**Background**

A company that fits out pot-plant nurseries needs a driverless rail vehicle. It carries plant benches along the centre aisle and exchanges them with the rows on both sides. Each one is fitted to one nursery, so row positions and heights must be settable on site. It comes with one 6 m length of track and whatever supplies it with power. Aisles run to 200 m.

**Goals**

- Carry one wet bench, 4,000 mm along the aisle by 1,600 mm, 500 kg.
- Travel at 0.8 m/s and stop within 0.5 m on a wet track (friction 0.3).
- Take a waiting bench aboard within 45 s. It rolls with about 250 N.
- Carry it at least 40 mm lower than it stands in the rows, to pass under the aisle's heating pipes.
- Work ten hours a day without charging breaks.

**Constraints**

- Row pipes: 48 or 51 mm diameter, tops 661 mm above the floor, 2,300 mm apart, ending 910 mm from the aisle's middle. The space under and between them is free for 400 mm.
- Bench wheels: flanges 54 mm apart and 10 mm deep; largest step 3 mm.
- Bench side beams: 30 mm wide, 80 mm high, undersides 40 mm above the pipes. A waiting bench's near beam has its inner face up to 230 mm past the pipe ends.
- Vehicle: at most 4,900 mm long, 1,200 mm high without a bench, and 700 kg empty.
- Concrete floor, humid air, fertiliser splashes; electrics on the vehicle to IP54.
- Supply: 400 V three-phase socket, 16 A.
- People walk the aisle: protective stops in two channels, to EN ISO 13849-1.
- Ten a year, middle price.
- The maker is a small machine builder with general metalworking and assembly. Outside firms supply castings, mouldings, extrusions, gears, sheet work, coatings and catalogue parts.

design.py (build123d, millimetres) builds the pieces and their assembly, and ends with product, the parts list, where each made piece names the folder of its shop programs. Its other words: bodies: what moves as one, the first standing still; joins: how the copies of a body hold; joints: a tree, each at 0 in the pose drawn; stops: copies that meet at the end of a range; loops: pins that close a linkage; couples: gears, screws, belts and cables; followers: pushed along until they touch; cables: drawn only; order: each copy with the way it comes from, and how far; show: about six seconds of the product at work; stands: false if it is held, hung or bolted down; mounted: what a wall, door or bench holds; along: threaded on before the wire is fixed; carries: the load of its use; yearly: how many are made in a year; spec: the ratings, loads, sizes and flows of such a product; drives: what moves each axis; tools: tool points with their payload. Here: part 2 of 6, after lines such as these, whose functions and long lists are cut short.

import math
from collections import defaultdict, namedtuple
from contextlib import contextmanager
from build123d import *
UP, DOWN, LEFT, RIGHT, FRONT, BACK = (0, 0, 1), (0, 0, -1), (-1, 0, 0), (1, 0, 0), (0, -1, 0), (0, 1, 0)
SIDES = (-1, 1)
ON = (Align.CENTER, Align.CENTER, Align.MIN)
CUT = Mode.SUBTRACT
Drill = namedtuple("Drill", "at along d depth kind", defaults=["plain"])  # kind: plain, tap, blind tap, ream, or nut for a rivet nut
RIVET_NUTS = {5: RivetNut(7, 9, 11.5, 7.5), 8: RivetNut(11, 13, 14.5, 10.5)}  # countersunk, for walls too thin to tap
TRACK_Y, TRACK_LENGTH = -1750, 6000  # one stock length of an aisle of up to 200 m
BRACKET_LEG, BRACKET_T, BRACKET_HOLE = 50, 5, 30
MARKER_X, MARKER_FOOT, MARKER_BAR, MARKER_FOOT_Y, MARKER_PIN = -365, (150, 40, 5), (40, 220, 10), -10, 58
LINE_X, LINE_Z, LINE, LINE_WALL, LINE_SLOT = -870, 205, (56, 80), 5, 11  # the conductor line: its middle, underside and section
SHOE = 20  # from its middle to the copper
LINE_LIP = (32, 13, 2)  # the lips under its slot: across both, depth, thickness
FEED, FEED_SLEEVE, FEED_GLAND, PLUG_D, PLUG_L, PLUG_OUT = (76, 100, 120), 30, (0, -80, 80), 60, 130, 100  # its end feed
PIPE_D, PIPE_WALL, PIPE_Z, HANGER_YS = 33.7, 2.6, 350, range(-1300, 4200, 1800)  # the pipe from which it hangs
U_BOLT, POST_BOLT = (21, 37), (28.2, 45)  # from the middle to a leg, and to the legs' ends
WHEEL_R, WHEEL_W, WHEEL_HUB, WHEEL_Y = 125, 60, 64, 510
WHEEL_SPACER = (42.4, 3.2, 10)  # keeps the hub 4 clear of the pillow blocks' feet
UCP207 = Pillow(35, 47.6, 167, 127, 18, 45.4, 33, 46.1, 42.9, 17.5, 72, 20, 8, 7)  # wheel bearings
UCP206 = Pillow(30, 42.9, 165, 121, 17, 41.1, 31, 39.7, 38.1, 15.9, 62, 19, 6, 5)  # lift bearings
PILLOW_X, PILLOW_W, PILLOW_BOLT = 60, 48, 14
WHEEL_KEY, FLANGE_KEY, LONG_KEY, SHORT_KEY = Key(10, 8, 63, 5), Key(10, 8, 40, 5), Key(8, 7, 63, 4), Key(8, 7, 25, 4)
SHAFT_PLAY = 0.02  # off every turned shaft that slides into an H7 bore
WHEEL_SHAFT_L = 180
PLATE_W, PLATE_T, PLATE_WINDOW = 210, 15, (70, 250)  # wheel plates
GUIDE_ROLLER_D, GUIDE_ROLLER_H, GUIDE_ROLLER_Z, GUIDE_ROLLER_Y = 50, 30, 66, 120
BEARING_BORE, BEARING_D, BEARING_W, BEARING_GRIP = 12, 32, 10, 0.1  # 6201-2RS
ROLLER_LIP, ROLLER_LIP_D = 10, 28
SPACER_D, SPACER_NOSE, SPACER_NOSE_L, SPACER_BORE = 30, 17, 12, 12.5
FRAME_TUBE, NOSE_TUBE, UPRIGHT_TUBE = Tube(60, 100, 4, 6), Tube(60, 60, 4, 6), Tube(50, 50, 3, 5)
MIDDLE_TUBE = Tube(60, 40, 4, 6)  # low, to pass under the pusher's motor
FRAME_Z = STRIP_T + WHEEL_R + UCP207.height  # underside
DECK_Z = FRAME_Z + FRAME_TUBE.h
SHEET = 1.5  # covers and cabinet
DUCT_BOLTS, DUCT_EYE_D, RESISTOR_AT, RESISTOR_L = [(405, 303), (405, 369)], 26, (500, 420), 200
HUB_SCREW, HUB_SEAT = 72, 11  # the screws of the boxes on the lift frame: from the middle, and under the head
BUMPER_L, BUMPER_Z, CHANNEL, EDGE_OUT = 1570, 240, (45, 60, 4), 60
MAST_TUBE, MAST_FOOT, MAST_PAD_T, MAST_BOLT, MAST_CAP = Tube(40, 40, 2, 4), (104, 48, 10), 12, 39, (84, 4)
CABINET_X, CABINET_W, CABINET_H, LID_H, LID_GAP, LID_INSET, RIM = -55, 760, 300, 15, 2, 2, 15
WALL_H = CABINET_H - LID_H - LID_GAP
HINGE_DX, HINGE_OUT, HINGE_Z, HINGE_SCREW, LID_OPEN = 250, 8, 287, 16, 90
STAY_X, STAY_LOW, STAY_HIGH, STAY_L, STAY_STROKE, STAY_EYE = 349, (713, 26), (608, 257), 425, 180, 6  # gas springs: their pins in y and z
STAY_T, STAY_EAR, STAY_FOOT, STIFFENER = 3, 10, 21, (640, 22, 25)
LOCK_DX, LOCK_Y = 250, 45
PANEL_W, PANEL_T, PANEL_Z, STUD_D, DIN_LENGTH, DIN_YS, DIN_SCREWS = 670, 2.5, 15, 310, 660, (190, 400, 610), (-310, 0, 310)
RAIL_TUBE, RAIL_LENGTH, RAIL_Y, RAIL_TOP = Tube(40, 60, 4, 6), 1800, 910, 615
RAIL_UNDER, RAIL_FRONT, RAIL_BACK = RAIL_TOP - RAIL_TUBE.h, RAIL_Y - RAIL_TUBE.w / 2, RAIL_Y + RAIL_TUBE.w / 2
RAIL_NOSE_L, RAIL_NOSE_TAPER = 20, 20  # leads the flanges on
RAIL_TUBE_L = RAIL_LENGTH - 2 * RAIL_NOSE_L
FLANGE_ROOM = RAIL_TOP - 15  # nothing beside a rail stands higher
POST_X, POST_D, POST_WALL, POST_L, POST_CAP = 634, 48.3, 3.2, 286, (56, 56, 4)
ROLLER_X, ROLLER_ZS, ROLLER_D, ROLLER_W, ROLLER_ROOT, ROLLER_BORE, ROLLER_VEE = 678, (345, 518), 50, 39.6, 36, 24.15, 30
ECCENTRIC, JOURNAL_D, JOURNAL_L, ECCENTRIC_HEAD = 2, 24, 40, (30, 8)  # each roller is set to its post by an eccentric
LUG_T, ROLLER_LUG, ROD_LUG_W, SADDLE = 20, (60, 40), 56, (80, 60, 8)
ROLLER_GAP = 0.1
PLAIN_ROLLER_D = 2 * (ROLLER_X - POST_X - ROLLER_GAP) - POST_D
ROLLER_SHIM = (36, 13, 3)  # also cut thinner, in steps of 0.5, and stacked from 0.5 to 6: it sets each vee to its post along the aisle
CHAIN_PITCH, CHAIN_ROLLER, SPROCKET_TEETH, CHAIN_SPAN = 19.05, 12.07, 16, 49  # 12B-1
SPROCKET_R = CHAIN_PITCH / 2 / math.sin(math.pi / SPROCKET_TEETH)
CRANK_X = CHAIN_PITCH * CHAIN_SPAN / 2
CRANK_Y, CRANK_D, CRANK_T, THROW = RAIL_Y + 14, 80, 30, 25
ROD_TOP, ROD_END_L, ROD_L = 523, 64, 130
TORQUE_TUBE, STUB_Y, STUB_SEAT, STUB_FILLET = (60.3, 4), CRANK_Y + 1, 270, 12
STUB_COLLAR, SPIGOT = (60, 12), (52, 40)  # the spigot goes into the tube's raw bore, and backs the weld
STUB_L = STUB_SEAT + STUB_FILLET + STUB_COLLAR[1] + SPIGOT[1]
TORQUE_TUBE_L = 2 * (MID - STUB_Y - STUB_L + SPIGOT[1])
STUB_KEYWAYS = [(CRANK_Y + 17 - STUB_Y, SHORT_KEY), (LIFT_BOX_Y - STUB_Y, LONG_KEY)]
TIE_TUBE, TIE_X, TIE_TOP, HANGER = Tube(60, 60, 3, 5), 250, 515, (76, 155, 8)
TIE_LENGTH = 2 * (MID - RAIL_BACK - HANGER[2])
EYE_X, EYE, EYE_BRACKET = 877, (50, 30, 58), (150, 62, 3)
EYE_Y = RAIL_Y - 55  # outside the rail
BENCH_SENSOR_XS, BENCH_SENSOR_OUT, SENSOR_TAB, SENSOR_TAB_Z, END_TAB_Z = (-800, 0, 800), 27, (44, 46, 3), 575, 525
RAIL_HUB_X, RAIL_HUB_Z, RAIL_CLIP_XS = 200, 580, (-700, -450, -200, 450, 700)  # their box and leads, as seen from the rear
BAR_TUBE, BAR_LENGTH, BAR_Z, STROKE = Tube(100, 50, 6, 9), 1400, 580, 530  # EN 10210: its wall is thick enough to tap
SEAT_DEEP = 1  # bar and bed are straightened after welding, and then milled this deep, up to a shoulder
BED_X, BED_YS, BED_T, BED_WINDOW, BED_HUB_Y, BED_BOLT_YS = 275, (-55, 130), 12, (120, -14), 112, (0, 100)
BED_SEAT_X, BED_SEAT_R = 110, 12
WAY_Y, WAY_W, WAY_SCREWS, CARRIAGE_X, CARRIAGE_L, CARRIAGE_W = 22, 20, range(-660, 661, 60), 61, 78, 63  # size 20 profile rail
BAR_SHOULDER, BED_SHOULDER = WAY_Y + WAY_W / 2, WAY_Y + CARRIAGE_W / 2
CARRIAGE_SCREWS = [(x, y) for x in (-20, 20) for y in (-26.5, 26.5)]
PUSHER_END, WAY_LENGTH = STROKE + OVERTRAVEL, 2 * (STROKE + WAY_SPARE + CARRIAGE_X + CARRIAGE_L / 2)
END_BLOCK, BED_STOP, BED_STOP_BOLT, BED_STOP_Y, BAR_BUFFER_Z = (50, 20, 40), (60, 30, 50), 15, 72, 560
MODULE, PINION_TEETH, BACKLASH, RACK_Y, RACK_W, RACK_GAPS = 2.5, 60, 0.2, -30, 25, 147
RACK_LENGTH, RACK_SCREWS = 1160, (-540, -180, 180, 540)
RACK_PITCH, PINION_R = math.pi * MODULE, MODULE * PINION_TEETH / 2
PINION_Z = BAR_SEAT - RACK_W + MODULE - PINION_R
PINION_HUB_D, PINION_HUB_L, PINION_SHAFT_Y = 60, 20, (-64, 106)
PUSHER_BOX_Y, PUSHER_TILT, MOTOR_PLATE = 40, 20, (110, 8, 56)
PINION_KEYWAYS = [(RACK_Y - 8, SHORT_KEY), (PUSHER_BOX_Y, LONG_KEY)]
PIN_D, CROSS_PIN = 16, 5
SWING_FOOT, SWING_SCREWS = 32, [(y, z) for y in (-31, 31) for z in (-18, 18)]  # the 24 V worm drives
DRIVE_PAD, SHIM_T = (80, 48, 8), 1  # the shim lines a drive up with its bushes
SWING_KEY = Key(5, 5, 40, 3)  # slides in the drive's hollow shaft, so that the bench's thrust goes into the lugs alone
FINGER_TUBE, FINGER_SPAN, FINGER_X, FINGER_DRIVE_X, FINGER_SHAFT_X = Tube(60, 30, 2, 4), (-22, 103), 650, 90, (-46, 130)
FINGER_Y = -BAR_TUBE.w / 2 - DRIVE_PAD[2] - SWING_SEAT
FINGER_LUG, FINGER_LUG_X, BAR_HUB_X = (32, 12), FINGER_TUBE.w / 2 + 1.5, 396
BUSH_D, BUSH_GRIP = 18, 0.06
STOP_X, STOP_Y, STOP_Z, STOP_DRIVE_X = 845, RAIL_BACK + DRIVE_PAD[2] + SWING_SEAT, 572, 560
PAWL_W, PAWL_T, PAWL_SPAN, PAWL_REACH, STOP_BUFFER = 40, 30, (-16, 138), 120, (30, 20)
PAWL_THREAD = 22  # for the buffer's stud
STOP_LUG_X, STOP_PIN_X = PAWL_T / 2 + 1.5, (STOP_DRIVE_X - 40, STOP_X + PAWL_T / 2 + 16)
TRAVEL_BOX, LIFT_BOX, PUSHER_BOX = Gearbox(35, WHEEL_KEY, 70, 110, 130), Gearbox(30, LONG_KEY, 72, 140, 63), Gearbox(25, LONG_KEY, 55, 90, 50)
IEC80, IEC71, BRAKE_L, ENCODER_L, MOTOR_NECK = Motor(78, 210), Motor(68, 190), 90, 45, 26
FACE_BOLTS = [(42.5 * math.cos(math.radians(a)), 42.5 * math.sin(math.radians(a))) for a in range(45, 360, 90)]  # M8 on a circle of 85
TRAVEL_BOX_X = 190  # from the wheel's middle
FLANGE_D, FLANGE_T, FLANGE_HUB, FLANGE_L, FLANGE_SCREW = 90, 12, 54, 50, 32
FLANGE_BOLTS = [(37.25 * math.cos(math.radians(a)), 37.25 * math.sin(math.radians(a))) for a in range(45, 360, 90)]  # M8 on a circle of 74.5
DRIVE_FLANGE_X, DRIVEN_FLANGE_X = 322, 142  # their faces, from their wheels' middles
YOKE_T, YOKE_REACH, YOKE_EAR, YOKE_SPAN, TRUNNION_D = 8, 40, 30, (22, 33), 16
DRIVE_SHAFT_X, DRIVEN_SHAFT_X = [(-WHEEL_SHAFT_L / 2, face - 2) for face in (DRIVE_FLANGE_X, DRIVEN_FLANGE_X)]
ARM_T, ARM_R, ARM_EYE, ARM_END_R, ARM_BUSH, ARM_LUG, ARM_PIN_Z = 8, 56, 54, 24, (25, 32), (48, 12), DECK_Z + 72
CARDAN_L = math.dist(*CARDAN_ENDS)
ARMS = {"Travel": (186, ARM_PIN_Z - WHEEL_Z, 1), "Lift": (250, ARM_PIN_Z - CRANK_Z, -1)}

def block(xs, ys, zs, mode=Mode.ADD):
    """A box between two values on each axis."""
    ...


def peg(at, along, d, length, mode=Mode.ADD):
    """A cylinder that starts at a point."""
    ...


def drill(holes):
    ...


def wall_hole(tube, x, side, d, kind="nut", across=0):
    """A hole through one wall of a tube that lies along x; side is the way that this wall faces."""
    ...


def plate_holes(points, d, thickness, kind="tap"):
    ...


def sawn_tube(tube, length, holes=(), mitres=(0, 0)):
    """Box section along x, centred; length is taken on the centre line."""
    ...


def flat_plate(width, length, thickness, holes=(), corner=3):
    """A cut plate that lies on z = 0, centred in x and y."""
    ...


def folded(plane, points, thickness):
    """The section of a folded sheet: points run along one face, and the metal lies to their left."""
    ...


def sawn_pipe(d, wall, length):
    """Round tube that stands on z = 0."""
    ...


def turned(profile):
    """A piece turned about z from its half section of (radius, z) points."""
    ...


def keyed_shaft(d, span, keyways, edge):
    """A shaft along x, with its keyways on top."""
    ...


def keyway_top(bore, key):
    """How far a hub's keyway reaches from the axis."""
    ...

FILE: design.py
def make_cabinet_side():
    """Its outer face lies on x = 0, centred on y; the rim points to +x."""
    with BuildPart() as side:
        extrude(folded(Plane.XZ, [(RIM, WALL_H), (0, WALL_H), (0, 0)], SHEET), amount=CABINET_W / 2, both=True)
    return side.part


LID_W = CABINET_W - 2 * LID_INSET
LID_SCREW_Z = 7


def make_lid():
    """Centred, with the skirt's lower edge on z = 0."""
    w, flat = LID_W / 2, 2 * SHEET
    with BuildPart() as lid:
        for plane in (Plane.XZ, Plane.YZ):
            extrude(folded(plane, [(w, 0), (w, LID_H), (-w, LID_H), (-w, 0)], SHEET), amount=w - flat, both=True)
        for s in SIDES:
            block((-w, w), (s * w, s * (w - SHEET)), (0, LID_H - flat - 0.5))  # front and rear skirts close the corners
        for s in SIDES:
            peg((s * LOCK_DX, LOCK_Y - CABINET_W / 2, LID_H), DOWN, 22.5, SHEET, CUT)
            for t in SIDES:
                peg((s * HINGE_DX + t * 6, w, LID_SCREW_Z - 0.5), FRONT, 4.5, SHEET, CUT)
    return lid.part


STAY_PIN_DROP = CABINET_H - SHEET - STAY_HIGH[1]


def make_lid_stiffener():
    """Takes a gas spring's push. Its flange lies under z = 0 and points to -x; an ear at each end makes it fit either side."""
    length, flange, web = STIFFENER
    with BuildPart() as stiffener:
        extrude(folded(Plane.XZ, [(STAY_T, -web), (STAY_T, 0), (STAY_T - flange, 0)], STAY_T), amount=length / 2, both=True)
        with BuildSketch(Plane.YZ):
            for s in SIDES:
                with Locations((s * (STAY_HIGH[0] - CABINET_W / 2), -STAY_PIN_DROP)):
                    Rectangle(2 * STAY_EAR, STAY_PIN_DROP - web + 1, align=(Align.CENTER, Align.MIN))
                    Circle(STAY_EAR)
                    Circle(2.55, mode=CUT)
        extrude(amount=STAY_T)
    return stiffener.part


def make_stay_bracket():
    """Its foot lies on z = 0 and points to +x."""
    pin = STAY_LOW[1] - SHEET
    with BuildPart() as bracket:
        extrude(folded(Plane.XZ, [(0, pin), (0, 0), (STAY_FOOT, 0)], STAY_T), amount=STAY_EAR, both=True)
        peg((0, 0, pin), RIGHT, 2 * STAY_EAR, STAY_T)
        peg((0, 0, pin), RIGHT, 5.1, STAY_T, CUT)
    return bracket.part


STUDS = [(s * STUD_D, t * STUD_D) for s in SIDES for t in SIDES]
DIN_NUTS = [(x, y - CABINET_W / 2) for x in DIN_SCREWS for y in DIN_YS]


def make_mounting_panel():
    return flat_plate(PANEL_W, PANEL_W, PANEL_T, plate_holes(DIN_NUTS, 6.4, PANEL_T, "plain") + plate_holes(STUDS, 9, PANEL_T, "plain"), 6)


# ================================================================ running gear
FLANGE_KEY_IN = FLANGE_L / 2 + 2  # from a flange's face to the middle of its key
WHEEL_KEYWAYS = [(0, WHEEL_KEY)]
DRIVE_KEYWAYS = WHEEL_KEYWAYS + [(TRAVEL_BOX_X, WHEEL_KEY), (DRIVE_FLANGE_X - FLANGE_KEY_IN, FLANGE_KEY)]
DRIVEN_KEYWAYS = WHEEL_KEYWAYS + [(DRIVEN_FLANGE_X - FLANGE_KEY_IN, FLANGE_KEY)]
WHEEL_SHAFT_X = (-WHEEL_SHAFT_L / 2, WHEEL_SHAFT_L / 2)


def make_wheel_shaft():
    return keyed_shaft(UCP207.bore - SHAFT_PLAY, WHEEL_SHAFT_X, WHEEL_KEYWAYS, 1)


def make_drive_shaft():
    return keyed_shaft(UCP207.bore - SHAFT_PLAY, DRIVE_SHAFT_X, DRIVE_KEYWAYS, 1)


def make_driven_shaft():
    return keyed_shaft(UCP207.bore - SHAFT_PLAY, DRIVEN_SHAFT_X, DRIVEN_KEYWAYS, 1)


def make_wheel_spacer():
    return sawn_pipe(*WHEEL_SPACER)


ROLLER_SEAT = GUIDE_ROLLER_H - ROLLER_LIP
SPACER_L = FRAME_Z - PLATE_T - GUIDE_ROLLER_Z - ROLLER_SEAT


def make_guide_roller():
    r, seat, lip, h = GUIDE_ROLLER_D / 2, (BEARING_D - BEARING_GRIP) / 2, ROLLER_LIP_D / 2, GUIDE_ROLLER_H
    return turned([(seat + 1, 0), (r - 1, 0), (r, 1), (r, h - 1), (r - 1, h), (lip, h), (lip, ROLLER_SEAT), (seat, ROLLER_SEAT), (seat, 1)])


def make_roller_spacer():
    bore, nose, r = SPACER_BORE / 2, SPACER_NOSE / 2, SPACER_D / 2
    return turned([(bore, 0), (nose - 0.5, 0), (nose, 0.5), (nose, SPACER_NOSE_L), (r, SPACER_NOSE_L + r - nose), (r, SPACER_L), (bore, SPACER_L)])


def arm_holes(name):
    reach, rise, _ = ARMS[name]
    return plate_holes([(reach, rise)], ARM_BUSH[0], ARM_T, "ream")


def torque_arm(name):
    """Lies on the gearbox's face, round its shaft; a rubber bush sits in its far end."""
    end = Vector(ARMS[name][:2])
    spread = math.degrees(math.acos((ARM_R - ARM_END_R) / end.length))
    left, right = [end.normalized().rotate(Axis.Z, s * spread) for s in SIDES]
    with BuildPart() as arm:
        with BuildSketch():
            with BuildLine():
                Line(left * ARM_R, end + left * ARM_END_R)
                ThreePointArc(end + left * ARM_END_R, end + end.normalized() * ARM_END_R, end + right * ARM_END_R)
                Line(end + right * ARM_END_R, right * ARM_R)
                ThreePointArc(right * ARM_R, -end.normalized() * ARM_R, left * ARM_R)
            make_face()
            Circle(ARM_EYE / 2, mode=CUT)
            with Locations(*FACE_BOLTS):
                Circle(4.5, mode=CUT)
        extrude(amount=ARM_T)
        drill(arm_holes(name))
    return arm.part


def make_travel_torque_arm():
    return torque_arm("Travel")


def make_lift_torque_arm():
    return torque_arm("Lift")


def lug(width, reach, thickness, holes):
    """Round about the origin, with its foot toward -y."""
    with BuildPart() as part:
        with BuildSketch():
            Circle(width / 2)
            Rectangle(width, reach, align=(Align.CENTER, Align.MAX))
        extrude(amount=thickness)
        drill(holes)
    return part.part


def make_arm_lug():
    return lug(ARM_LUG[0], ARM_PIN_Z - DECK_Z, ARM_LUG[1], plate_holes([(0, 0)], 14, ARM_LUG[1], "plain"))


# ================================================================ lift
def make_lift_stub():
    d, shoulder = UCP206.bore - SHAFT_PLAY, STUB_SEAT + STUB_FILLET
    with BuildPart() as stub:
        add(keyed_shaft(d, (0, STUB_L), STUB_KEYWAYS, 1))
        peg((shoulder, 0, 0), RIGHT, *STUB_COLLAR)
        fillet(stub.edges().filter_by(GeomType.CIRCLE).filter_by_position(Axis.X, shoulder - 1, shoulder + 1).sort_by(SortBy.RADIUS)[0], STUB_FILLET)
        peg((STUB_L, 0, 0), LEFT, *SPIGOT)
        chamfer(stub.edges().sort_by(Axis.X)[-1], 1)
    return stub.part


def make_torque_tube():
    d, wall = TORQUE_TUBE
    with BuildPart() as tube:
        with BuildSketch(Plane.YZ):
            Circle(d / 2)
            Circle(d / 2 - wall, mode=CUT)
        extrude(amount=TORQUE_TUBE_L / 2, both=True)
    return tube.part


def keyed_bore(bore, key, span):
    """An H7 bore along z with lead-ins, and its keyway toward +x."""
    peg((0, 0, span[0]), UP, bore, span[1] - span[0], CUT)
    for z, way in zip(span, (UP, DOWN)):
        with Locations(Plane((0, 0, z), z_dir=way).location):
            Cone(bore / 2 + 0.5, bore / 2, 0.5, align=ON, mode=CUT)
    block((0, keyway_top(bore, key)), (-key.w / 2, key.w / 2), span, CUT)


CRANK_HOLES = [Drill((-THROW, 0, CRANK_T), DOWN, 12, CRANK_T, "tap"), Drill((0, CRANK_D / 2, CRANK_T / 2), FRONT, 8, CRANK_D / 2 - 12, "tap")]


def make_crank():
    with BuildPart() as crank:
        Cylinder(CRANK_D / 2, CRANK_T, align=ON)
        chamfer(crank.edges().filter_by(GeomType.CIRCLE), 1)
        keyed_bore(UCP206.bore, SHORT_KEY, (0, CRANK_T))
        drill(CRANK_HOLES)
    return crank.part


VEE_APEX = ROLLER_X - POST_X - (POST_D / 2 + ROLLER_GAP) / math.cos(math.radians(ROLLER_VEE))
VEE_ROOT, VEE_MOUTH = [(d / 2 - VEE_APEX) / math.tan(math.radians(ROLLER_VEE)) for d in (ROLLER_ROOT, ROLLER_D)]


def make_lift_roller():
    r, bore, end = ROLLER_D / 2, ROLLER_BORE / 2, ROLLER_W / 2
    half = [(bore, end), (r - 1, end), (r, end - 1), (r, VEE_MOUTH), (ROLLER_ROOT / 2, VEE_ROOT)]
    return turned(half + [(x, -z) for x, z in reversed(half)])


def make_plain_roller():
    r, bore, end = PLAIN_ROLLER_D / 2, ROLLER_BORE / 2, ROLLER_W / 2
    half = [(bore, end), (r - 1, end), (r, end - 1)]
    return turned(half + [(x, -z) for x, z in reversed(half)])


def make_roller_shim():
    d, bore, t = ROLLER_SHIM
    with BuildPart() as shim:
        with BuildSketch():
            Circle(d / 2)
            Circle(bore / 2, mode=CUT)
        extrude(amount=t)
    return shim.part


ECCENTRIC_L = JOURNAL_L + ECCENTRIC_HEAD[1]
ECCENTRIC_HOLES = plate_holes([(0, ECCENTRIC)], 12.5, ECCENTRIC_L, "plain")


def make_eccentric():
    """A lift roller's journal. Turned by its hexagon, it moves the roller 2 either way; its bolt then clamps it to the lug."""
    with BuildPart() as eccentric:
        Cylinder(JOURNAL_D / 2, JOURNAL_L, align=ON)
        chamfer(eccentric.edges().sort_by(Axis.Z)[0], 0.5)
        hexagon(ECCENTRIC_HEAD[0], JOURNAL_L, ECCENTRIC_L)
        drill(ECCENTRIC_HOLES)
    return eccentric.part


FRONT_RAIL_HOLES = [wall_hole(RAIL_TUBE, s * POST_X, DOWN, 20, "plain") for s in SIDES]  # the posts vent here in the zinc bath
REAR_RAIL_HOLES = FRONT_RAIL_HOLES + [wall_hole(RAIL_TUBE, x, FRONT, 5, across=RAIL_HUB_Z - RAIL_TOP + RAIL_TUBE.h / 2)
                                      for x in (*RAIL_CLIP_XS, RAIL_HUB_X - HUB_SCREW, RAIL_HUB_X + HUB_SCREW)]


def make_front_rail():
    return sawn_tube(RAIL_TUBE, RAIL_TUBE_L, FRONT_RAIL_HOLES)


def make_rear_rail():
    return sawn_tube(RAIL_TUBE, RAIL_TUBE_L, REAR_RAIL_HOLES)


RAIL_NOSE_DROP = RAIL_NOSE_L * math.tan(math.radians(RAIL_NOSE_TAPER))
RAIL_NOSE_HOLES = [Drill((0, RAIL_NOSE_L / 2, RAIL_TUBE.wall + 7 - RAIL_TUBE.h / 2), FRONT, 14, RAIL_NOSE_L)]  # zinc and water drain here


def make_rail_nose():
    """Closes a rail's end; centred, and tapering toward +y."""
    w, half = RAIL_TUBE.w / 2, RAIL_NOSE_L / 2
    with BuildPart() as nose:
        with BuildSketch():
            Polygon((-w, -half), (w, -half), (w - RAIL_NOSE_DROP, half), (RAIL_NOSE_DROP - w, half), align=None)
        extrude(amount=RAIL_TUBE.h / 2, both=True)
        drill(RAIL_NOSE_HOLES)
    return nose.part


def make_post():
    return sawn_pipe(POST_D, POST_WALL, POST_L)


def make_post_cap():
    """Closes the post, which is wider than the rail."""
    return flat_plate(*POST_CAP, plate_holes([(0, 0)], 20, POST_CAP[2], "plain"), 12)


def make_saddle():
    """Spreads a rod's push into both webs of the rail."""
    return flat_plate(*SADDLE)


ROD_LUG_HOLES = plate_holes([(0, 0)], 12, LUG_T)


def make_rod_lug():
    top, r = RAIL_UNDER - SADDLE[2] - ROD_TOP, 18
    with BuildPart() as lug:
        with BuildSketch():
            Circle(r)
            Polygon((r, 0), (ROD_LUG_W / 2, top), (-ROD_LUG_W / 2, top), (-r, 0), align=None)
        extrude(amount=LUG_T)
        drill(ROD_LUG_HOLES)
    return lug.part


HANGER_Z, TIE_Z = FLANGE_ROOM - HANGER[1] / 2, TIE_TOP - TIE_TUBE.h / 2
TIE_HOLES = [wall_hole(TIE_TUBE, y, UP, 8) for y in BED_BOLT_YS]


def make_tie_hanger():
    return flat_plate(*HANGER, plate_holes([(0, TIE_Z - HANGER_Z)], 36, HANGER[2], "plain"), 6)


def make_tie():
    return sawn_tube(TIE_TUBE, TIE_LENGTH, TIE_HOLES)


EYE_SCREW_ZS = (-22, -48)


def make_eye_bracket():
    """Hangs across the rail's underside; its x is the cart's y, its y the cart's z."""
    return flat_plate(*EYE_BRACKET, plate_holes([(EYE_Y - RAIL_Y, EYE_BRACKET[1] / 2 + z) for z in EYE_SCREW_ZS], 4.5, EYE_BRACKET[2], "plain"))


SENSOR_TAB_HOLE = (0, SENSOR_TAB[1] / 2 - BENCH_SENSOR_OUT)


def make_sensor_tab():
    """Welded on by its edge at +y."""
    return flat_plate(*SENSOR_TAB, plate_holes([SENSOR_TAB_HOLE], 18.5, SENSOR_TAB[2], "plain"))


# ================================================================ pusher and stops
BED_SCREWS = [(s * CARRIAGE_X + x, WAY_Y + y) for s in SIDES for x, y in CARRIAGE_SCREWS]
BED_BOLTS = [(s * TIE_X, y) for s in SIDES for y in BED_BOLT_YS]
BED_STOP_BOLTS = [(s * BED_STOP_BOLT, BED_STOP_Y) for s in SIDES]
PUSHER_BED_HOLES = (plate_holes(BED_SCREWS, 6.6, BED_T - SEAT_DEEP, "plain") + plate_holes(BED_BOLTS, 9, BED_T, "plain")
                    + plate_holes([(s * HUB_SCREW, BED_HUB_Y) for s in SIDES], 5, BED_T) + plate_holes(BED_STOP_BOLTS, 8, BED_T))


def bed_blank():
    y0, y1 = BED_YS
    with BuildPart() as blank:
        with BuildSketch():
            with Locations((0, (y0 + y1) / 2)):
                RectangleRounded(2 * BED_X, y1 - y0, 8)
            with Locations((0, y0)):
                RectangleRounded(BED_WINDOW[0], 2 * (BED_WINDOW[1] - y0), 6, mode=CUT)  # the pinion reaches up through here
        extrude(amount=BED_T)
    return blank.part


def make_pusher_bed():
    """Both carriages stand on one milled seat. It is bolted on the galvanised ties, whose tops are filed until it doesn't rock."""
    with BuildPart() as bed:
        add(bed_blank())
        with BuildSketch(Plane.XY.offset(BED_T)):
            with Locations((0, BED_YS[0])):
                RectangleRounded(2 * BED_SEAT_X, 2 * (BED_SHOULDER - BED_YS[0]), BED_SEAT_R)
        extrude(amount=-SEAT_DEEP, mode=CUT)
        drill(PUSHER_BED_HOLES)
    return bed.part


PUSHER_BOLTS = [tuple(Vector(p).rotate(Axis.Z, -PUSHER_TILT))[:2] for p in FACE_BOLTS]


def make_motor_plate():
    width, t, eye = MOTOR_PLATE
    with BuildPart() as plate:
        with BuildSketch():
            Circle(width / 2)
            Rectangle(width, TIE_TOP - PINION_Z, align=(Align.CENTER, Align.MIN))
            Circle(eye / 2, mode=CUT)
            with Locations(*PUSHER_BOLTS):
                SlotOverall(13, 9, rotation=90, mode=CUT)  # the pinion is set to its rack here
        extrude(amount=t)
    return plate.part


RACK_EYE_D, CLIP_XS, CLIP_Z = 13, (-400, -150, 230), -8
PUSHER_BAR_HOLES = ([wall_hole(BAR_TUBE, x, DOWN, 5, "tap", WAY_Y) for x in WAY_SCREWS]
                    + [wall_hole(BAR_TUBE, x, side, d, "plain", RACK_Y) for x in RACK_SCREWS for side, d in ((DOWN, 6.6), (UP, RACK_EYE_D))]
                    + [wall_hole(BAR_TUBE, BAR_HUB_X + s * HUB_SCREW, FRONT, 5, "tap") for s in SIDES]
                    + [wall_hole(BAR_TUBE, x, FRONT, 5, "tap", CLIP_Z) for x in CLIP_XS])


def make_pusher_bar():
    """Profile rail and rack lie on one milled seat, the rail against its shoulder."""
    with BuildPart() as bar:
        add(sawn_tube(BAR_TUBE, BAR_LENGTH, PUSHER_BAR_HOLES))
        block((-BAR_LENGTH / 2, BAR_LENGTH / 2), (-BAR_TUBE.w / 2, BAR_SHOULDER), (-BAR_TUBE.h / 2, SEAT_DEEP - BAR_TUBE.h / 2), CUT)
    return bar.part


END_BLOCK_X = PUSHER_END + BED_STOP[0] / 2 + STOP_BUFFER[1]  # its inner face
END_BLOCK_RISE = (END_BLOCK[0] - STOP_BUFFER[0]) / 2  # from its buffer's axis to its middle
END_BLOCK_HOLES = [Drill((-END_BLOCK_RISE, -END_BLOCK[1] / 2, BED_STOP_Y - BAR_TUBE.w / 2), BACK, 8, END_BLOCK[1], "tap")]
BED_STOP_HOLES = plate_holes([(x, 0) for x, _ in BED_STOP_BOLTS], 9, BED_STOP[2], "plain")


def make_end_block():
    """Welded to the bar's back by its face on z = 0, with x upward; it carries a buffer."""
    return flat_plate(*END_BLOCK, END_BLOCK_HOLES, 0)


def make_bed_stop():
    """A runaway at full speed and peak force brings 15 J: 3.5 kN, with the buffer pressed in by 10."""
    return flat_plate(*BED_STOP, BED_STOP_HOLES, 0)


RACK_HOLES = [Drill((x, 0, RACK_W / 2), DOWN, 6, 13, "blind tap") for x in RACK_SCREWS]
PRESSURE_ANGLE = math.radians(20)


def make_rack():
    """Square bar along x, centred, with its teeth downward."""
    pitch, line, lean = RACK_PITCH, MODULE - RACK_W / 2, math.tan(PRESSURE_ANGLE)
    mouth, floor = pitch / 4 + MODULE * lean, pitch / 4 - 1.25 * MODULE * lean
    gap = [(-mouth, line - MODULE), (-floor, line + 1.25 * MODULE), (floor, line + 1.25 * MODULE), (mouth, line - MODULE)]
    teeth = [((k - (RACK_GAPS - 1) / 2) * pitch + x, z) for k in range(RACK_GAPS) for x, z in gap]
    end, half = RACK_LENGTH / 2, RACK_W / 2
    with BuildPart() as rack:
        with BuildSketch(Plane.XZ):
            Polygon((end, -half), (end, half), (-end, half), (-end, -half), *teeth, align=None)
        extrude(amount=half, both=True)
        drill(RACK_HOLES)
    return rack.part


PINION_HOLES = [Drill((0, PINION_HUB_D / 2, RACK_W + PINION_HUB_L / 2), FRONT, 8, PINION_HUB_D / 2 - 10, "tap")]


def make_pinion():
    """Involute teeth from z = 0, one of them along +x; the hub stands on top."""
    base, root, tip = PINION_R * math.cos(PRESSURE_ANGLE), PINION_R - 1.25 * MODULE, PINION_R + MODULE

    def flank(r, side, tooth):
        roll = math.acos(base / r)
        half = (math.pi * MODULE / 2 - BACKLASH) / (2 * PINION_R) + math.tan(PRESSURE_ANGLE) - PRESSURE_ANGLE - math.tan(roll) + roll
        return Vector(r, 0).rotate(Axis.Z, tooth * 360 / PINION_TEETH + side * math.degrees(half))

    edges = []
    for k in range(PINION_TEETH):
        edges += [Edge.make_three_point_arc(*[flank(r, side, k) for r in (root, PINION_R, tip)]) for side in SIDES]
        edges += [Edge.make_line(flank(tip, -1, k), flank(tip, 1, k)), Edge.make_line(flank(root, 1, k), flank(root, -1, k + 1))]
    with BuildPart() as pinion:
        with BuildSketch():
            add(Face(Wire(edges)))
        extrude(amount=RACK_W)
        peg((0, 0, RACK_W), UP, PINION_HUB_D, PINION_HUB_L)
        chamfer(pinion.edges().group_by(Axis.Z)[-1], 1)
        keyed_bore(PUSHER_BOX.bore, SHORT_KEY, (0, RACK_W + PINION_HUB_L))
        drill(PINION_HOLES)
    return pinion.part


def make_pinion_shaft():
    return keyed_shaft(PUSHER_BOX.bore - SHAFT_PLAY, PINION_SHAFT_Y, PINION_KEYWAYS, 1)


FINGER_SHAFT_HOLES, FINGER_KEYWAYS = [Drill((0, 0, PIN_D / 2), DOWN, CROSS_PIN, PIN_D)], [(FINGER_DRIVE_X, SWING_KEY)]


def swing_shaft(span, keyways, holes):
    """Bright bar h9, pinned to its finger or pawl only."""
    with BuildPart() as shaft:
        add(keyed_shaft(PIN_D, span, keyways, 1))
        drill(holes)
    return shaft.part


def make_finger_shaft():
    return swing_shaft(FINGER_SHAFT_X, FINGER_KEYWAYS, FINGER_SHAFT_HOLES)


FINGER_LENGTH, FINGER_AXIS = FINGER_SPAN[1] - FINGER_SPAN[0], -sum(FINGER_SPAN) / 2
FINGER_HOLES = [Drill((FINGER_AXIS, -FINGER_TUBE.w / 2, 0), BACK, PIN_D, FINGER_TUBE.w, "ream"), Drill((FINGER_AXIS, 0, FINGER_TUBE.h / 2), DOWN, CROSS_PIN, FINGER_TUBE.h)]

def make_finger():
    return sawn_tube(FINGER_TUBE, FINGER_LENGTH, FINGER_HOLES)


FINGER_LUG_HOLES = plate_holes([(0, 0)], BUSH_D, FINGER_LUG[1], "ream")
DRIVE_PAD_HOLES = plate_holes(SWING_SCREWS, 5, DRIVE_PAD[2])


def make_finger_lug():
    return lug(FINGER_LUG[0], -FINGER_Y - BAR_TUBE.w / 2, FINGER_LUG[1], FINGER_LUG_HOLES)


def make_drive_pad():
    return flat_plate(*DRIVE_PAD, DRIVE_PAD_HOLES)


def make_drive_shim():
    return flat_plate(*DRIVE_PAD[:2], SHIM_T, plate_holes(SWING_SCREWS, 6, SHIM_T, "plain"))


STOP_PAWL_HOLES = [Drill((0, -PAWL_T / 2, 0), BACK, PIN_D, PAWL_T, "ream"), Drill((PAWL_REACH, -PAWL_T / 2, 0), BACK, 8, PAWL_THREAD, "blind tap"),
                   Drill((0, 0, PAWL_W / 2), DOWN, CROSS_PIN, PAWL_W)]


def make_stop_pawl():
    """Points along +x from its pin, which runs along y; the buffer goes on its -y side."""
    with BuildPart() as pawl:
        block(PAWL_SPAN, (-PAWL_T / 2, PAWL_T / 2), (-PAWL_W / 2, PAWL_W / 2))
        drill(STOP_PAWL_HOLES)
    return pawl.part


STOP_PIN_HOLES, STOP_KEYWAYS = [Drill((STOP_X, 0, PIN_D / 2), DOWN, CROSS_PIN, PIN_D)], [(STOP_DRIVE_X, SWING_KEY)]


def make_stop_pin():
    """Reaches from the pawl past the upright to the drive; x is the cart's."""
    return swing_shaft(STOP_PIN_X, STOP_KEYWAYS, STOP_PIN_HOLES)


def make_stop_lug():
    """Its foot, toward -y, widens upward, along x, as far as the flanges of the bench's wheels allow."""
    r, reach = FINGER_LUG[0] / 2, STOP_Y - RAIL_BACK
    with BuildPart() as part:
        with BuildSketch():
            Circle(r)
            Polygon((-r, 0), (-r, -reach), (FLANGE_ROOM - STOP_Z, -reach), (r, 0), align=None)
        extrude(amount=FINGER_LUG[1])
        drill(FINGER_LUG_HOLES)
    return part.part


def make_stop_plate():
    return flat_plate(*DRIVE_PAD, DRIVE_PAD_HOLES, 0)


# ================================================================ bought: fasteners
HEXAGON = {5: (8, 3.5, 4.7), 6: (10, 4, 5.2), 8: (13, 5.3, 6.8), 10: (16, 6.4, 8.4), 12: (18, 7.5, 10.8), 14: (21, 8.8, 12.8), 16: (24, 10, 14.8)}  # flats, head, nut
SOCKET = {4: (7, 3), 5: (8.5, 4), 6: (10, 5), 8: (13, 6)}  # head, key
BUTTON = {4: (7.6, 2.2, 2.5), 5: (9.5, 2.75, 3), 6: (10.5, 3.3, 4)}  # head, height, key
WASHER = {5: (5.3, 10, 1), 8: (8.4, 16, 1.6), 12: (13, 24, 2.5), 14: (15, 28, 2.5), 16: (17, 30, 3)}
NYLON_NUT = {5: 6.2, 6: 7, 8: 9.2, 12: 14.4}  # height with the insert
PITCH = {4: 0.7, 5: 0.8, 6: 1, 8: 1.25, 12: 1.75, 16: 2, 18: 1, 20: 1.5, 22: 1.5}


def hexagon(flats, z0, z1, mode=Mode.ADD):
    with BuildSketch(Plane.XY.offset(z0), mode=Mode.PRIVATE) as section:
        RegularPolygon(flats / 2, 6, major_radius=False)
    extrude(section.sketch, amount=z1 - z0, mode=mode)


def hex_bolt(d, length):
    with BuildPart() as bolt:
        hexagon(HEXAGON[d][0], 0, HEXAGON[d][1])
        peg((0, 0, 0), DOWN, d, length)
    return bolt.part


def cap_screw(d, length):
    with BuildPart() as screw:
        peg((0, 0, 0), UP, SOCKET[d][0], d)
        peg((0, 0, 0), DOWN, d, length)
        hexagon(SOCKET[d][1], 0.45 * d, d, CUT)
    return screw.part


def button_screw(d, length):
    head, high, key = BUTTON[d]
    with BuildPart() as screw:
        peg((0, 0, 0), UP, head, high)
        fillet(screw.edges().sort_by(Axis.Z)[-1], 0.8 * high)
        peg((0, 0, 0), DOWN, d, length)
        hexagon(key, 0.4 * high, high, CUT)
    return screw.part


def nut(d, high=None, flats=None):
    with BuildPart() as part:
        hexagon(flats or HEXAGON[d][0], 0, high or HEXAGON[d][2])
        Cylinder(d / 2, 40, mode=CUT)
    return part.part


def nylon_nut(d):
    with BuildPart() as part:
        hexagon(HEXAGON[d][0], 0, HEXAGON[d][2])
        Cylinder(0.46 * HEXAGON[d][0], NYLON_NUT[d], align=ON)
        Cylinder(d / 2, 40, mode=CUT)
    return part.part


def rivet_nut(d):
    """Its head is flush with z = 0. Without the collar that folds behind the wall"""
    hole, head, length, tapped = RIVET_NUTS[d]
    neck = d / 2 + 0.3
    return turned([(neck, 0), (head / 2, 0), (hole / 2, (hole - head) / 2), (hole / 2, -length), (d / 2, -length), (d / 2, tapped - length), (neck, tapped - length)])


def washer(d):
    bore, outside, t = WASHER[d]
    return turned([(bore / 2, 0), (outside / 2, 0), (outside / 2, t), (bore / 2, t)])


def shoulder_screw(length):
    """ISO 7379, shoulder 16, thread M12; the shoulder seats on z = 0."""
    top = length + 10
    with BuildPart() as screw:
        add(turned([(0, -18), (4.95, -18), (6, -16.95), (6, -4), (4.785, -4), (4.785, 0), (7.52, 0), (8, 0.48), (8, length - 2), (7.52, length - 2),
                    (7.52, length), (12, length), (12, top - 0.96), (11.04, top), (0, top)]))
        hexagon(8, top - 6.6, top, CUT)
    return screw.part


STAY_PIN_L = 7


def make_stay_pin():
    """A shoulder screw, shoulder 6, thread M5; the shoulder seats on z = 0."""
    top = STAY_PIN_L + 4.5
    with BuildPart() as screw:
        add(turned([(0, -10), (2.5, -10), (2.5, 0), (2.98, 0), (2.98, STAY_PIN_L), (5, STAY_PIN_L), (5, top), (0, top)]))
        hexagon(3, top - 2.5, top, CUT)
    return screw.part


def set_screw(d, length):
    with BuildPart() as screw:
        peg((0, 0, 0), DOWN, d, length)
        chamfer(screw.edges().sort_by(Axis.Z)[0], 0.15 * d)
        hexagon(d / 2, -length / 3, 0, CUT)
    return screw.part


def parallel_key(key):
    with BuildPart() as part:
        with BuildSketch():
            SlotOverall(key.length, key.w)
        extrude(amount=key.h)
    return part.part


def make_wheel_key():
    return parallel_key(WHEEL_KEY)


def make_flange_key():
    return parallel_key(FLANGE_KEY)


def make_long_key():
    return parallel_key(LONG_KEY)


def make_short_key():
    return parallel_key(SHORT_KEY)


def make_swing_key():
    return parallel_key(SWING_KEY)


def make_spring_pin():
    return turned([(1.5, -15), (2, -15), (CROSS_PIN / 2, -14), (CROSS_PIN / 2, 14), (2, 15), (1.5, 15)])


def make_clinch_nut():
    return turned([(2.5, -0.9), (3.2, -0.9), (3.2, 0), (4.35, 0), (4.35, 2), (2.5, 2)])


def make_weld_stud():
    seat = PANEL_Z - SHEET
    return turned([(0, 0), (9, 0), (9, seat), (4, seat), (4, seat + 15), (3, seat + 16), (0, seat + 16)])


def make_floor_anchor():
    """Stud, washer and nut, without the 70 mm in the concrete"""
    with BuildPart() as anchor:
        peg((0, 0, 0), UP, 10, 26)
        peg((0, 0, BRACKET_T), UP, 20, 2)
        hexagon(16, BRACKET_T + 2, BRACKET_T + 10)
    return anchor.part


def make_floor_pin():
    """Without the 35 mm in the concrete"""
    with BuildPart() as pin:
        peg((0, 0, 0), UP, 6, MARKER_FOOT[2])
        peg((0, 0, MARKER_FOOT[2]), UP, 13, 3)
        fillet(pin.edges().sort_by(Axis.Z)[-1], 2.5)
    return pin.part


def make_tie_rod():
    with BuildPart() as rod:
        peg((0, 0, 0), DOWN, 16, ROD_L)
        chamfer(rod.edges().filter_by(GeomType.CIRCLE), 0.6)
    return rod.part


def cable_tie(tube, d=6, count=1):
    """Round a tube, and the cables on its +x side."""
    with BuildPart() as tie:
        for grow, mode in ((1.2, Mode.ADD), (0, CUT)):
            with BuildSketch():
                RectangleRounded(tube.w + 2 * grow, tube.h + 2 * grow, tube.r + grow)
                with Locations((tube.w / 2 + d / 2 - 1, 0)):
                    RectangleRounded(d + 3 + 2 * grow, count * d + 2 + 2 * grow, d / 2 + grow)
            extrude(amount=2.4, both=True, mode=mode)
    return tie.part


def make_cable_tie():
    return cable_tie(UPRIGHT_TUBE)


def make_mast_cable_tie():
    return cable_tie(MAST_TUBE, count=2)


def make_frame_cable_tie():
    return cable_tie(TIE_TUBE)


def make_nose_cable_tie():
    return cable_tie(NOSE_TUBE, 7, 2)


def make_supply_cable_tie():
    return cable_tie(MIDDLE_TUBE, 11)


CLIP_EYE = (4, 21)  # from its screw: how far out, and how far down


def make_cable_clip():
    """Its tab lies on z = 0; the loop is toward -y."""
    with BuildPart() as clip:
        block((-5, 5), (4 - CLIP_EYE[1], 6), (0, 2))
        peg((-5, -CLIP_EYE[1], CLIP_EYE[0]), RIGHT, 9.6, 10)
        peg((-5, -CLIP_EYE[1], CLIP_EYE[0]), RIGHT, 6.6, 10, CUT)
        peg((0, 0, 0), UP, 5.3, 2, CUT)
    return clip.part


TRIPLE_EYES = (-18, -10, 10)  # from its screw


def make_triple_clip():
    """Its tab lies on z = 0."""
    with BuildPart() as clip:
        block((-5, 5), (-6, 6), (0, 2))
        for d, mode in ((9.6, Mode.ADD), (6.6, CUT)):
            for y in TRIPLE_EYES:
                peg((-5, y, CLIP_EYE[0]), RIGHT, d, 10, mode)
        peg((0, 0, 0), UP, 5.3, 2, CUT)
        split(bisect_by=Plane.XY)
    return clip.part


RING_END = (28, 0, 3.5)


def make_ring_terminal():
    with BuildPart() as ring:
        Cylinder(7.5, 1, align=ON)
        block((0, 16), (-3, 3), (0, 1))
        peg(RING_END, LEFT, 7.6, 15)
        Cylinder(4.2, 1, align=ON, mode=CUT)
    return ring.part


def make_edge_sleeve():
    return sawn_pipe(10, 1.8, CHANNEL[0] - 2 * CHANNEL[2])


def make_arm_bush():
    """Steel sleeves with rubber between them, centred on z = 0."""
    half = [(6.05, ARM_BUSH[1] / 2), (9, ARM_BUSH[1] / 2), (9, 14), (ARM_BUSH[0] / 2 + 0.04, 14)]
    return turned(half + [(r, -z) for r, z in reversed(half)])


def u_bolt(half, length):
    """Round a pipe that runs along y through the origin."""
    with BuildPart() as bolt:
        with BuildSketch():
            with Locations((half, 0)):
                Circle(4)
        revolve(axis=Axis.Y, revolution_arc=180)
        for s in SIDES:
            peg((s * half, 0, 0), UP, 8, length)
    return bolt.part


def make_u_bolt():
    return u_bolt(*U_BOLT)


def make_post_bolt():
    return u_bolt(*POST_BOLT)


def make_conductor_line():
    """Along x, with its underside on z = 0."""
    w, h = LINE
    with BuildPart() as line:
        with BuildSketch(Plane.YZ):
            RectangleRounded(w, h, 3, align=(Align.CENTER, Align.MIN))
            with Locations((0, LINE_WALL)):
                Rectangle(2 * SHOE, h - 2 * LINE_WALL, align=(Align.CENTER, Align.MIN), mode=CUT)
            Rectangle(LINE_SLOT, 3 * LINE_WALL, mode=CUT)
            with GridLocations(LINE_LIP[0] - LINE_LIP[2], 0, 2, 1):
                Rectangle(LINE_LIP[2], LINE_LIP[1], align=(Align.CENTER, Align.MAX))
        extrude(amount=TRACK_LENGTH / 2, both=True)
    return line.part


def make_line_cap():
    w, h = LINE
    with BuildPart() as cap:
        with BuildSketch():
            RectangleRounded(w, h, 3)
        extrude(amount=4)
        with BuildSketch():
            Rectangle(2 * SHOE + 0.08, h - 2 * LINE_WALL + 0.08)
            Rectangle(2 * SHOE - 4, h - 2 * LINE_WALL - 4, mode=CUT)
        extrude(amount=-25)
    return cap.part


def lid_seam(w, length, corner, z):
    """The joint round a box, under its lid."""
    with BuildSketch(Plane.XY.offset(z), mode=Mode.PRIVATE) as seam:
        Rectangle(w + 2, length + 2)
        RectangleRounded(w - 1.6, length - 1.6, corner - 0.8, mode=CUT)
    extrude(seam.sketch, amount=0.8, mode=CUT)


def make_line_feed():
    """A terminal box with a bolt for each of the four strips. Its sleeve clamps over the line, whose end is z = 0."""
    (w, h, length), (x, y, z) = FEED, FEED_GLAND
    with BuildPart() as feed:
        with BuildSketch():
            RectangleRounded(w, h, 6)
        extrude(amount=length)
        lid_seam(w, h, 6, length - 15)
        with BuildSketch():
            RectangleRounded(LINE[0] + 8, LINE[1] + 8, 7)
            RectangleRounded(*LINE, 3, mode=CUT)
            Rectangle(LINE_LIP[0] + 4, h, align=(Align.CENTER, Align.MAX), mode=CUT)
        extrude(amount=-FEED_SLEEVE)
        peg((x, y, z), BACK, 28, -y - h / 2)  # gland
    return feed.part


def make_mains_plug():
    """Along z from its gland."""
    r = PLUG_D / 2
    return turned([(0, 0), (13, 0), (17, 22), (r, 40), (r, PLUG_L - 37), (24, PLUG_L - 37), (24, PLUG_L), (21, PLUG_L), (21, PLUG_L - 35), (0, PLUG_L - 35)])


def make_line_hanger():
    """A stirrup round the line and a clamp round the pipe; the line's underside is z = 0."""
    (w, h), pipe = LINE, PIPE_Z - LINE_Z
    with BuildPart() as hanger:
        with BuildSketch(Plane.YZ):
            with Locations((0, h / 2)):
                RectangleRounded(w + 5, h + 5, 5)
            with Locations((0, h)):
                Rectangle(12, pipe - h, align=(Align.CENTER, Align.MIN))
            with Locations((0, pipe)):
                Circle(PIPE_D / 2 + 3)
                Rectangle(8, PIPE_D / 2 + 20, align=(Align.CENTER, Align.MIN))  # the clamp's ears
                Circle(PIPE_D / 2, mode=CUT)
            RectangleRounded(w, h, 3, align=(Align.CENTER, Align.MIN), mode=CUT)
            Rectangle(w - 20, 10, mode=CUT)
        extrude(amount=20, both=True)
        with BuildSketch(Plane.XZ):
            with Locations((0, pipe + PIPE_D / 2 + 12)):
                RegularPolygon(HEXAGON[8][0] / 2, 6, major_radius=False)  # their bolt and nut
        extrude(amount=10, both=True)
    return hanger.part


def make_gas_spring_rod():
    """Along x from its eye, whose pin runs along z."""
    with BuildPart() as rod:
        peg((0, 0, -STAY_EYE / 2), UP, 12, STAY_EYE)
        block((0, 16), (-4, 4), (-STAY_EYE / 2, STAY_EYE / 2))
        peg((16, 0, 0), RIGHT, 6, STAY_STROKE + 35)
        peg((0, 0, -STAY_EYE / 2), UP, 6.1, STAY_EYE, CUT)
    return rod.part


def make_gas_spring_tube():
    """Along -x from its eye."""
    length = STAY_L - STAY_STROKE - 35
    with BuildPart() as tube:
        peg((0, 0, -STAY_EYE / 2), UP, 12, STAY_EYE)
        block((-16, 0), (-4, 4), (-STAY_EYE / 2, STAY_EYE / 2))
        peg((-16, 0, 0), LEFT, 15, length)
        peg((-16 - length, 0, 0), RIGHT, 6.1, length - 3, CUT)
        peg((0, 0, -STAY_EYE / 2), UP, 6.1, STAY_EYE, CUT)
    return tube.part


def tube_plug(tube):
    with BuildPart() as plug:
        with BuildSketch():
            RectangleRounded(tube.w, tube.h, tube.r)
        extrude(amount=3)
        with BuildSketch():
            RectangleRounded(tube.w - 2 * tube.wall + 0.08, tube.h - 2 * tube.wall + 0.08, tube.r - tube.wall + 0.04)  # ribs, 0.5 over the bore until pressed in
            Rectangle(tube.w - 2 * tube.wall - 4, tube.h - 2 * tube.wall - 4, mode=CUT)
        extrude(amount=-12)
    return plug.part


def make_upright_plug():
    return tube_plug(UPRIGHT_TUBE)


def pipe_plug(d, wall):
    rib = d / 2 - wall + 0.04
    return turned([(0, 0), (rib - 2, 0), (rib - 2, -12), (rib, -12), (rib, 0), (d / 2 - 0.5, 0), (d / 2 - 0.5, 3), (0, 3)])


def make_post_plug():
    return pipe_plug(POST_D, POST_WALL)


def make_pipe_plug():
    return pipe_plug(PIPE_D, PIPE_WALL)


def make_grommet():
    """Sits in a sheet whose middle is z = 0."""
    half = [(6, 4), (16, 4), (16, SHEET / 2), (DUCT_EYE_D / 2, SHEET / 2)]
    return turned(half + [(r, -z) for r, z in reversed(half)])


def make_finger_plug():
    return tube_plug(FINGER_TUBE)


def make_bar_plug():
    return tube_plug(BAR_TUBE)


def make_hole_plug():
    rib = RACK_EYE_D / 2 + 0.04
    return turned([(0, 0), (rib - 1.2, 0), (rib - 1.2, -7), (rib, -7), (rib, 0), (8, 0), (8, 1), (7, 1.5), (0, 1.5)])


# ================================================================ bought: bearings, wheels, chain, gearmotors
def pillow_housing(size):
    """The foot lies on z = 0, the shaft along y."""
    with BuildPart() as housing:
        with BuildSketch():
            RectangleRounded(size.length, PILLOW_W, 0.3 * PILLOW_W)
        extrude(amount=size.foot)
        fillet(housing.edges().group_by(Axis.Z)[-1], 2)
        with BuildSketch(Plane.XZ):
            with Locations((0, size.height)):
                Circle(size.hub)
            Polygon((-1.12 * size.hub, size.foot / 2), (1.12 * size.hub, size.foot / 2), (size.hub, size.height), (-size.hub, size.height), align=None)
        extrude(amount=size.body / 2, both=True)
        with Locations(Pos(0, 0, size.height) * Rot(0, 40, 0)):  # grease nipple
            Cylinder(3.5, size.hub + 3, align=ON)
            Cylinder(2.2, size.hub + 7, align=ON)
        with Locations((0, 0, size.height)):
            Sphere(size.seat / 2 + 0.2, mode=CUT)  # the insert swivels in this seat
        with Locations((0, size.body / 2, size.height)):
            Box(size.outer + 0.6, size.body, size.seat + 0.4, mode=CUT)  # and goes in here, turned on edge
        Box(1.7 * size.hub, PILLOW_W - 14, 0.6 * size.foot, mode=CUT)
        with BuildSketch():
            with GridLocations(size.bolts, 0, 2, 1):
                SlotOverall(21, 17)
        extrude(amount=size.foot, mode=CUT)
    return housing.part


def pillow_insert(size):
    """The outer ring with its balls and seals."""
    with BuildPart() as ring:
        with Locations(Location((0, 0, size.height), (90, 0, 0))):
            Sphere(size.seat / 2)
            Cylinder(size.seat, size.outer, mode=Mode.INTERSECT)
            Cylinder(size.rim / 2 + 0.05, size.outer, mode=CUT)
            with Locations((0, 0, -size.outer / 2), (0, 0, size.outer / 2)):
                Cylinder(0.2 * size.rim + 0.3 * size.seat, 2.4, mode=CUT)
    return ring.part


def grub_places(size):
    """The axes of an inner ring's two grub screws, 120 degrees apart."""
    return [Pos(0, size.short - size.ring + size.end, size.height) * Rot(0, s * 60, 0) for s in SIDES]


def pillow_ring(size):
    """The inner ring; its long end, with the grub screws, points to -y."""
    with BuildPart() as ring:
        peg((0, size.short, size.height), FRONT, size.rim, size.ring)
        chamfer(ring.edges().filter_by(GeomType.CIRCLE), 0.6)
        peg((0, size.short, size.height), FRONT, size.bore, size.ring, CUT)
        with Locations(*grub_places(size)):
            Cylinder(size.grub / 2, size.rim, align=ON, mode=CUT)
    return ring.part


def make_wheel_bearing_housing():
    return pillow_housing(UCP207)


def make_wheel_bearing_insert():
    return pillow_insert(UCP207)


def make_wheel_bearing_ring():
    return pillow_ring(UCP207)


def make_lift_bearing_housing():
    return pillow_housing(UCP206)


def make_lift_bearing_insert():
    return pillow_insert(UCP206)


def make_lift_bearing_ring():
    return pillow_ring(UCP206)


TYRE_T = 15


def make_wheel_centre():
    rim, w, hub = WHEEL_R - TYRE_T, WHEEL_W / 2, WHEEL_HUB / 2
    half = [(0, hub), (31, hub), (33, 10), (37, 6), (rim - 14, 6), (rim - 10, 10), (rim - 8, w), (rim, w)]
    with BuildPart() as centre:
        add(turned(half + [(r, -z) for r, z in reversed(half)]))
        with PolarLocations(66, 6):
            Cylinder(15, WHEEL_W, mode=CUT)
        keyed_bore(UCP207.bore, WHEEL_KEY, (-hub, hub))
    return centre.part


def make_wheel_tread():
    half = [(WHEEL_R - TYRE_T, WHEEL_W / 2), (WHEEL_R - 3, WHEEL_W / 2), (WHEEL_R, WHEEL_W / 2 - 3)]
    return turned(half + [(r, -z) for r, z in reversed(half)])


def make_roller_bearing_inner():
    return turned([(BEARING_BORE / 2, 0), (9.2, 0), (9.2, BEARING_W), (BEARING_BORE / 2, BEARING_W)])


def make_roller_bearing_outer():
    r = BEARING_D / 2
    return turned([(9.25, 0.5), (13.5, 0.5), (13.5, 0), (r, 0), (r, BEARING_W), (13.5, BEARING_W), (13.5, BEARING_W - 0.5), (9.25, BEARING_W - 0.5)])


def make_shaft_flange():
    """Its face lies on z = 0, its hub below, its keyway toward +x."""
    with BuildPart() as flange:
        peg((0, 0, 0), DOWN, FLANGE_D, FLANGE_T)
        peg((0, 0, 0), DOWN, FLANGE_HUB, FLANGE_L)
        keyed_bore(UCP207.bore, FLANGE_KEY, (-FLANGE_L, 0))
        drill([Drill((x, y, 0), DOWN, 8, FLANGE_T) for x, y in FLANGE_BOLTS] + [Drill((0, 0, -FLANGE_SCREW), BACK, 8, FLANGE_HUB)])
    return flange.part


def yoke_ears(plane, length):
    """Two ears whose eyes lie on a plane's z axis, and whose roots lie toward its -y."""
    for s in SIDES:
        with BuildSketch(plane.offset(s * YOKE_SPAN[0]), mode=Mode.PRIVATE) as ear:
            Circle(YOKE_EAR / 2)
            Rectangle(YOKE_EAR, length, align=(Align.CENTER, Align.MAX))
            Circle(TRUNNION_D / 2 + 0.03, mode=CUT)
        extrude(ear.sketch, amount=YOKE_SPAN[1] - YOKE_SPAN[0], dir=plane.z_dir * s)


def make_cardan_yoke():
    """Stands on z = 0, with its eyes along x. Without the spigot that centres it"""
    with BuildPart() as yoke:
        peg((0, 0, 0), UP, FLANGE_D, YOKE_T)
        yoke_ears(Plane((0, 0, YOKE_REACH), x_dir=BACK, z_dir=RIGHT), YOKE_REACH - YOKE_T)
        drill(plate_holes(FLANGE_BOLTS, 8.5, YOKE_T, "plain"))
    return yoke.part


def make_cardan_cross():
    """Its arms, in their needle cups, lie along x and y."""
    with BuildPart() as cross:
        Cylinder(15, TRUNNION_D + 8)
        for way in (RIGHT, LEFT, FRONT, BACK):
            peg(Vector(way) * 8, way, TRUNNION_D + 4, YOKE_SPAN[0] - 8.05)
            peg(Vector(way) * 8, way, TRUNNION_D, YOKE_SPAN[1] - 8)
    return cross.part


def make_cardan_tube():
    """Along z from one joint's middle to the other's, with its eyes along y."""
    root, half = YOKE_REACH - YOKE_T, YOKE_EAR / 2
    with BuildPart() as tube:
        for z, s in ((0, 1), (CARDAN_L, -1)):
            yoke_ears(Plane((0, 0, z), x_dir=(s, 0, 0), z_dir=BACK), root)
            block((-half, half), (-YOKE_SPAN[1], YOKE_SPAN[1]), (z + s * root, z + s * (root + 10)))
        peg((0, 0, root + 10), UP, 40, CARDAN_L - 2 * root - 20)
        peg((0, 0, root + 40), UP, 48, 110)
    return tube.part


ROD_EYE, ROD_EYE_W, ROD_BALL, ROD_BALL_W, ROD_NECK = 38, 15, 28.58, 21, 22


def make_rod_end_body():
    """The ball's centre is the origin, its bore runs along y, the shank points down."""
    with BuildPart() as body:
        Cylinder(ROD_EYE / 2, ROD_EYE_W, rotation=(90, 0, 0))
        fillet(body.edges().filter_by(GeomType.CIRCLE), 0.15 * ROD_EYE_W)
        peg((0, 0, -ROD_END_L), UP, ROD_NECK, ROD_END_L - (ROD_BALL + ROD_EYE) / 4)
        hexagon(ROD_NECK, -ROD_END_L, 8 - ROD_END_L)
        peg((0, 0, -ROD_END_L), UP, 16, 28, CUT)
        with Locations(*[Location((0, s * ROD_EYE_W / 2, 0), (90, 0, 0)) for s in SIDES]):
            Cylinder(0.35 * ROD_BALL + 0.15 * ROD_EYE, 0.1 * ROD_EYE_W, mode=CUT)  # the race lies a little deep
        Sphere(ROD_BALL / 2 + 0.03, mode=CUT)
    return body.part


def make_rod_end_ball():
    with BuildPart() as ball:
        Sphere(ROD_BALL / 2)
        Box(ROD_BALL, ROD_BALL_W, ROD_BALL, mode=Mode.INTERSECT)
        Cylinder(8, ROD_BALL_W, rotation=(90, 0, 0), mode=CUT)
    return ball.part


SPROCKET_T, SPROCKET_HUB, SPROCKET_SCREW = 11.1, (75, 29.5), 18


def make_sprocket():
    """Turns about z, with a tooth gap and the keyway toward +x."""
    seat = CHAIN_ROLLER / 2 + 0.1
    with BuildPart() as sprocket:
        with BuildSketch():
            Circle(SPROCKET_R + 4)
            with PolarLocations(SPROCKET_R, SPROCKET_TEETH):
                Circle(seat, mode=CUT)
                Polygon((-2.5, -5.6), (6, -9.2), (6, 9.2), (-2.5, 5.6), align=None, mode=CUT)
        extrude(amount=SPROCKET_T / 2, both=True)
        peg((0, 0, 0), UP, *SPROCKET_HUB)
        keyed_bore(UCP206.bore, LONG_KEY, (-SPROCKET_T / 2, SPROCKET_HUB[1]))
        peg((0, 0, SPROCKET_SCREW), BACK, 8, SPROCKET_HUB[0], CUT)
    return sprocket.part


def make_chain():
    """A closed loop in the xy plane round two sprockets at x = -CRANK_X and +CRANK_X."""
    turn = [Vector(CRANK_X, 0) + Vector(0, SPROCKET_R).rotate(Axis.Z, -360 * k / SPROCKET_TEETH) for k in range(SPROCKET_TEETH // 2)]
    half = [Vector(k * CHAIN_PITCH - CRANK_X, SPROCKET_R) for k in range(CHAIN_SPAN)] + turn
    with BuildPart() as chain:
        for z in (-8.6, 8.6):
            with BuildSketch(Plane.XY.offset(z)):
                SlotCenterToCenter(2 * CRANK_X, 2 * SPROCKET_R + 16)
                SlotCenterToCenter(2 * CRANK_X, 2 * SPROCKET_R - 16, mode=CUT)
            extrude(amount=2.75, both=True)
        with Locations(*half, *[-p for p in half]):
            Cylinder(CHAIN_ROLLER / 2, 12)
    return chain.part


SLEEVE, COLLAR_L, COLLAR_SCREW = 6, 16, 13  # hollow shafts: wall, collar's length, its set screw beyond the gearbox's face


def gear_case(size):
    """What the gearboxes share: the way for the hollow shaft along y, and four M8 holes in each face."""
    peg((0, -size.width / 2, 0), BACK, size.bore + 2 * SLEEVE + 0.1, size.width, CUT)
    peg((0, -15.1, 0), BACK, size.bore + 36.2, 30.2, CUT)  # the output wheel's room
    for s in SIDES:
        for x, z in FACE_BOLTS:
            peg((x, s * size.width / 2, z), (0, -s, 0), 8, 14, CUT)


def worm_gearbox(size, motor):
    """The motor's flange faces +x, below the output."""
    r, w = size.radius, size.width / 2
    with BuildPart() as box:
        peg((0, -w, 0), BACK, 2 * r, 2 * w)
        chamfer(box.edges().filter_by(GeomType.CIRCLE), 4)
        peg((-r + 5, 0, -size.offset), RIGHT, 60, 2 * r + MOTOR_NECK - 10)
        peg((r + MOTOR_NECK - 10, 0, -size.offset), RIGHT, 2 * motor.radius - 16, 10)
        gear_case(size)
    return box.part


def make_travel_gearbox():
    """A flat helical gearbox; the motor stands on its +y face, above the output."""
    size = TRAVEL_BOX
    with BuildPart() as box:
        with BuildSketch(Plane.XZ):
            with Locations((0, size.offset / 2)):
                RectangleRounded(2 * size.radius, size.offset + 2 * size.radius, 45)
        extrude(amount=size.width / 2, both=True)
        chamfer(box.faces().filter_by(Axis.Y).edges(), 4)
        gear_case(size)
    return box.part


def make_lift_gearbox():
    return worm_gearbox(LIFT_BOX, IEC71)
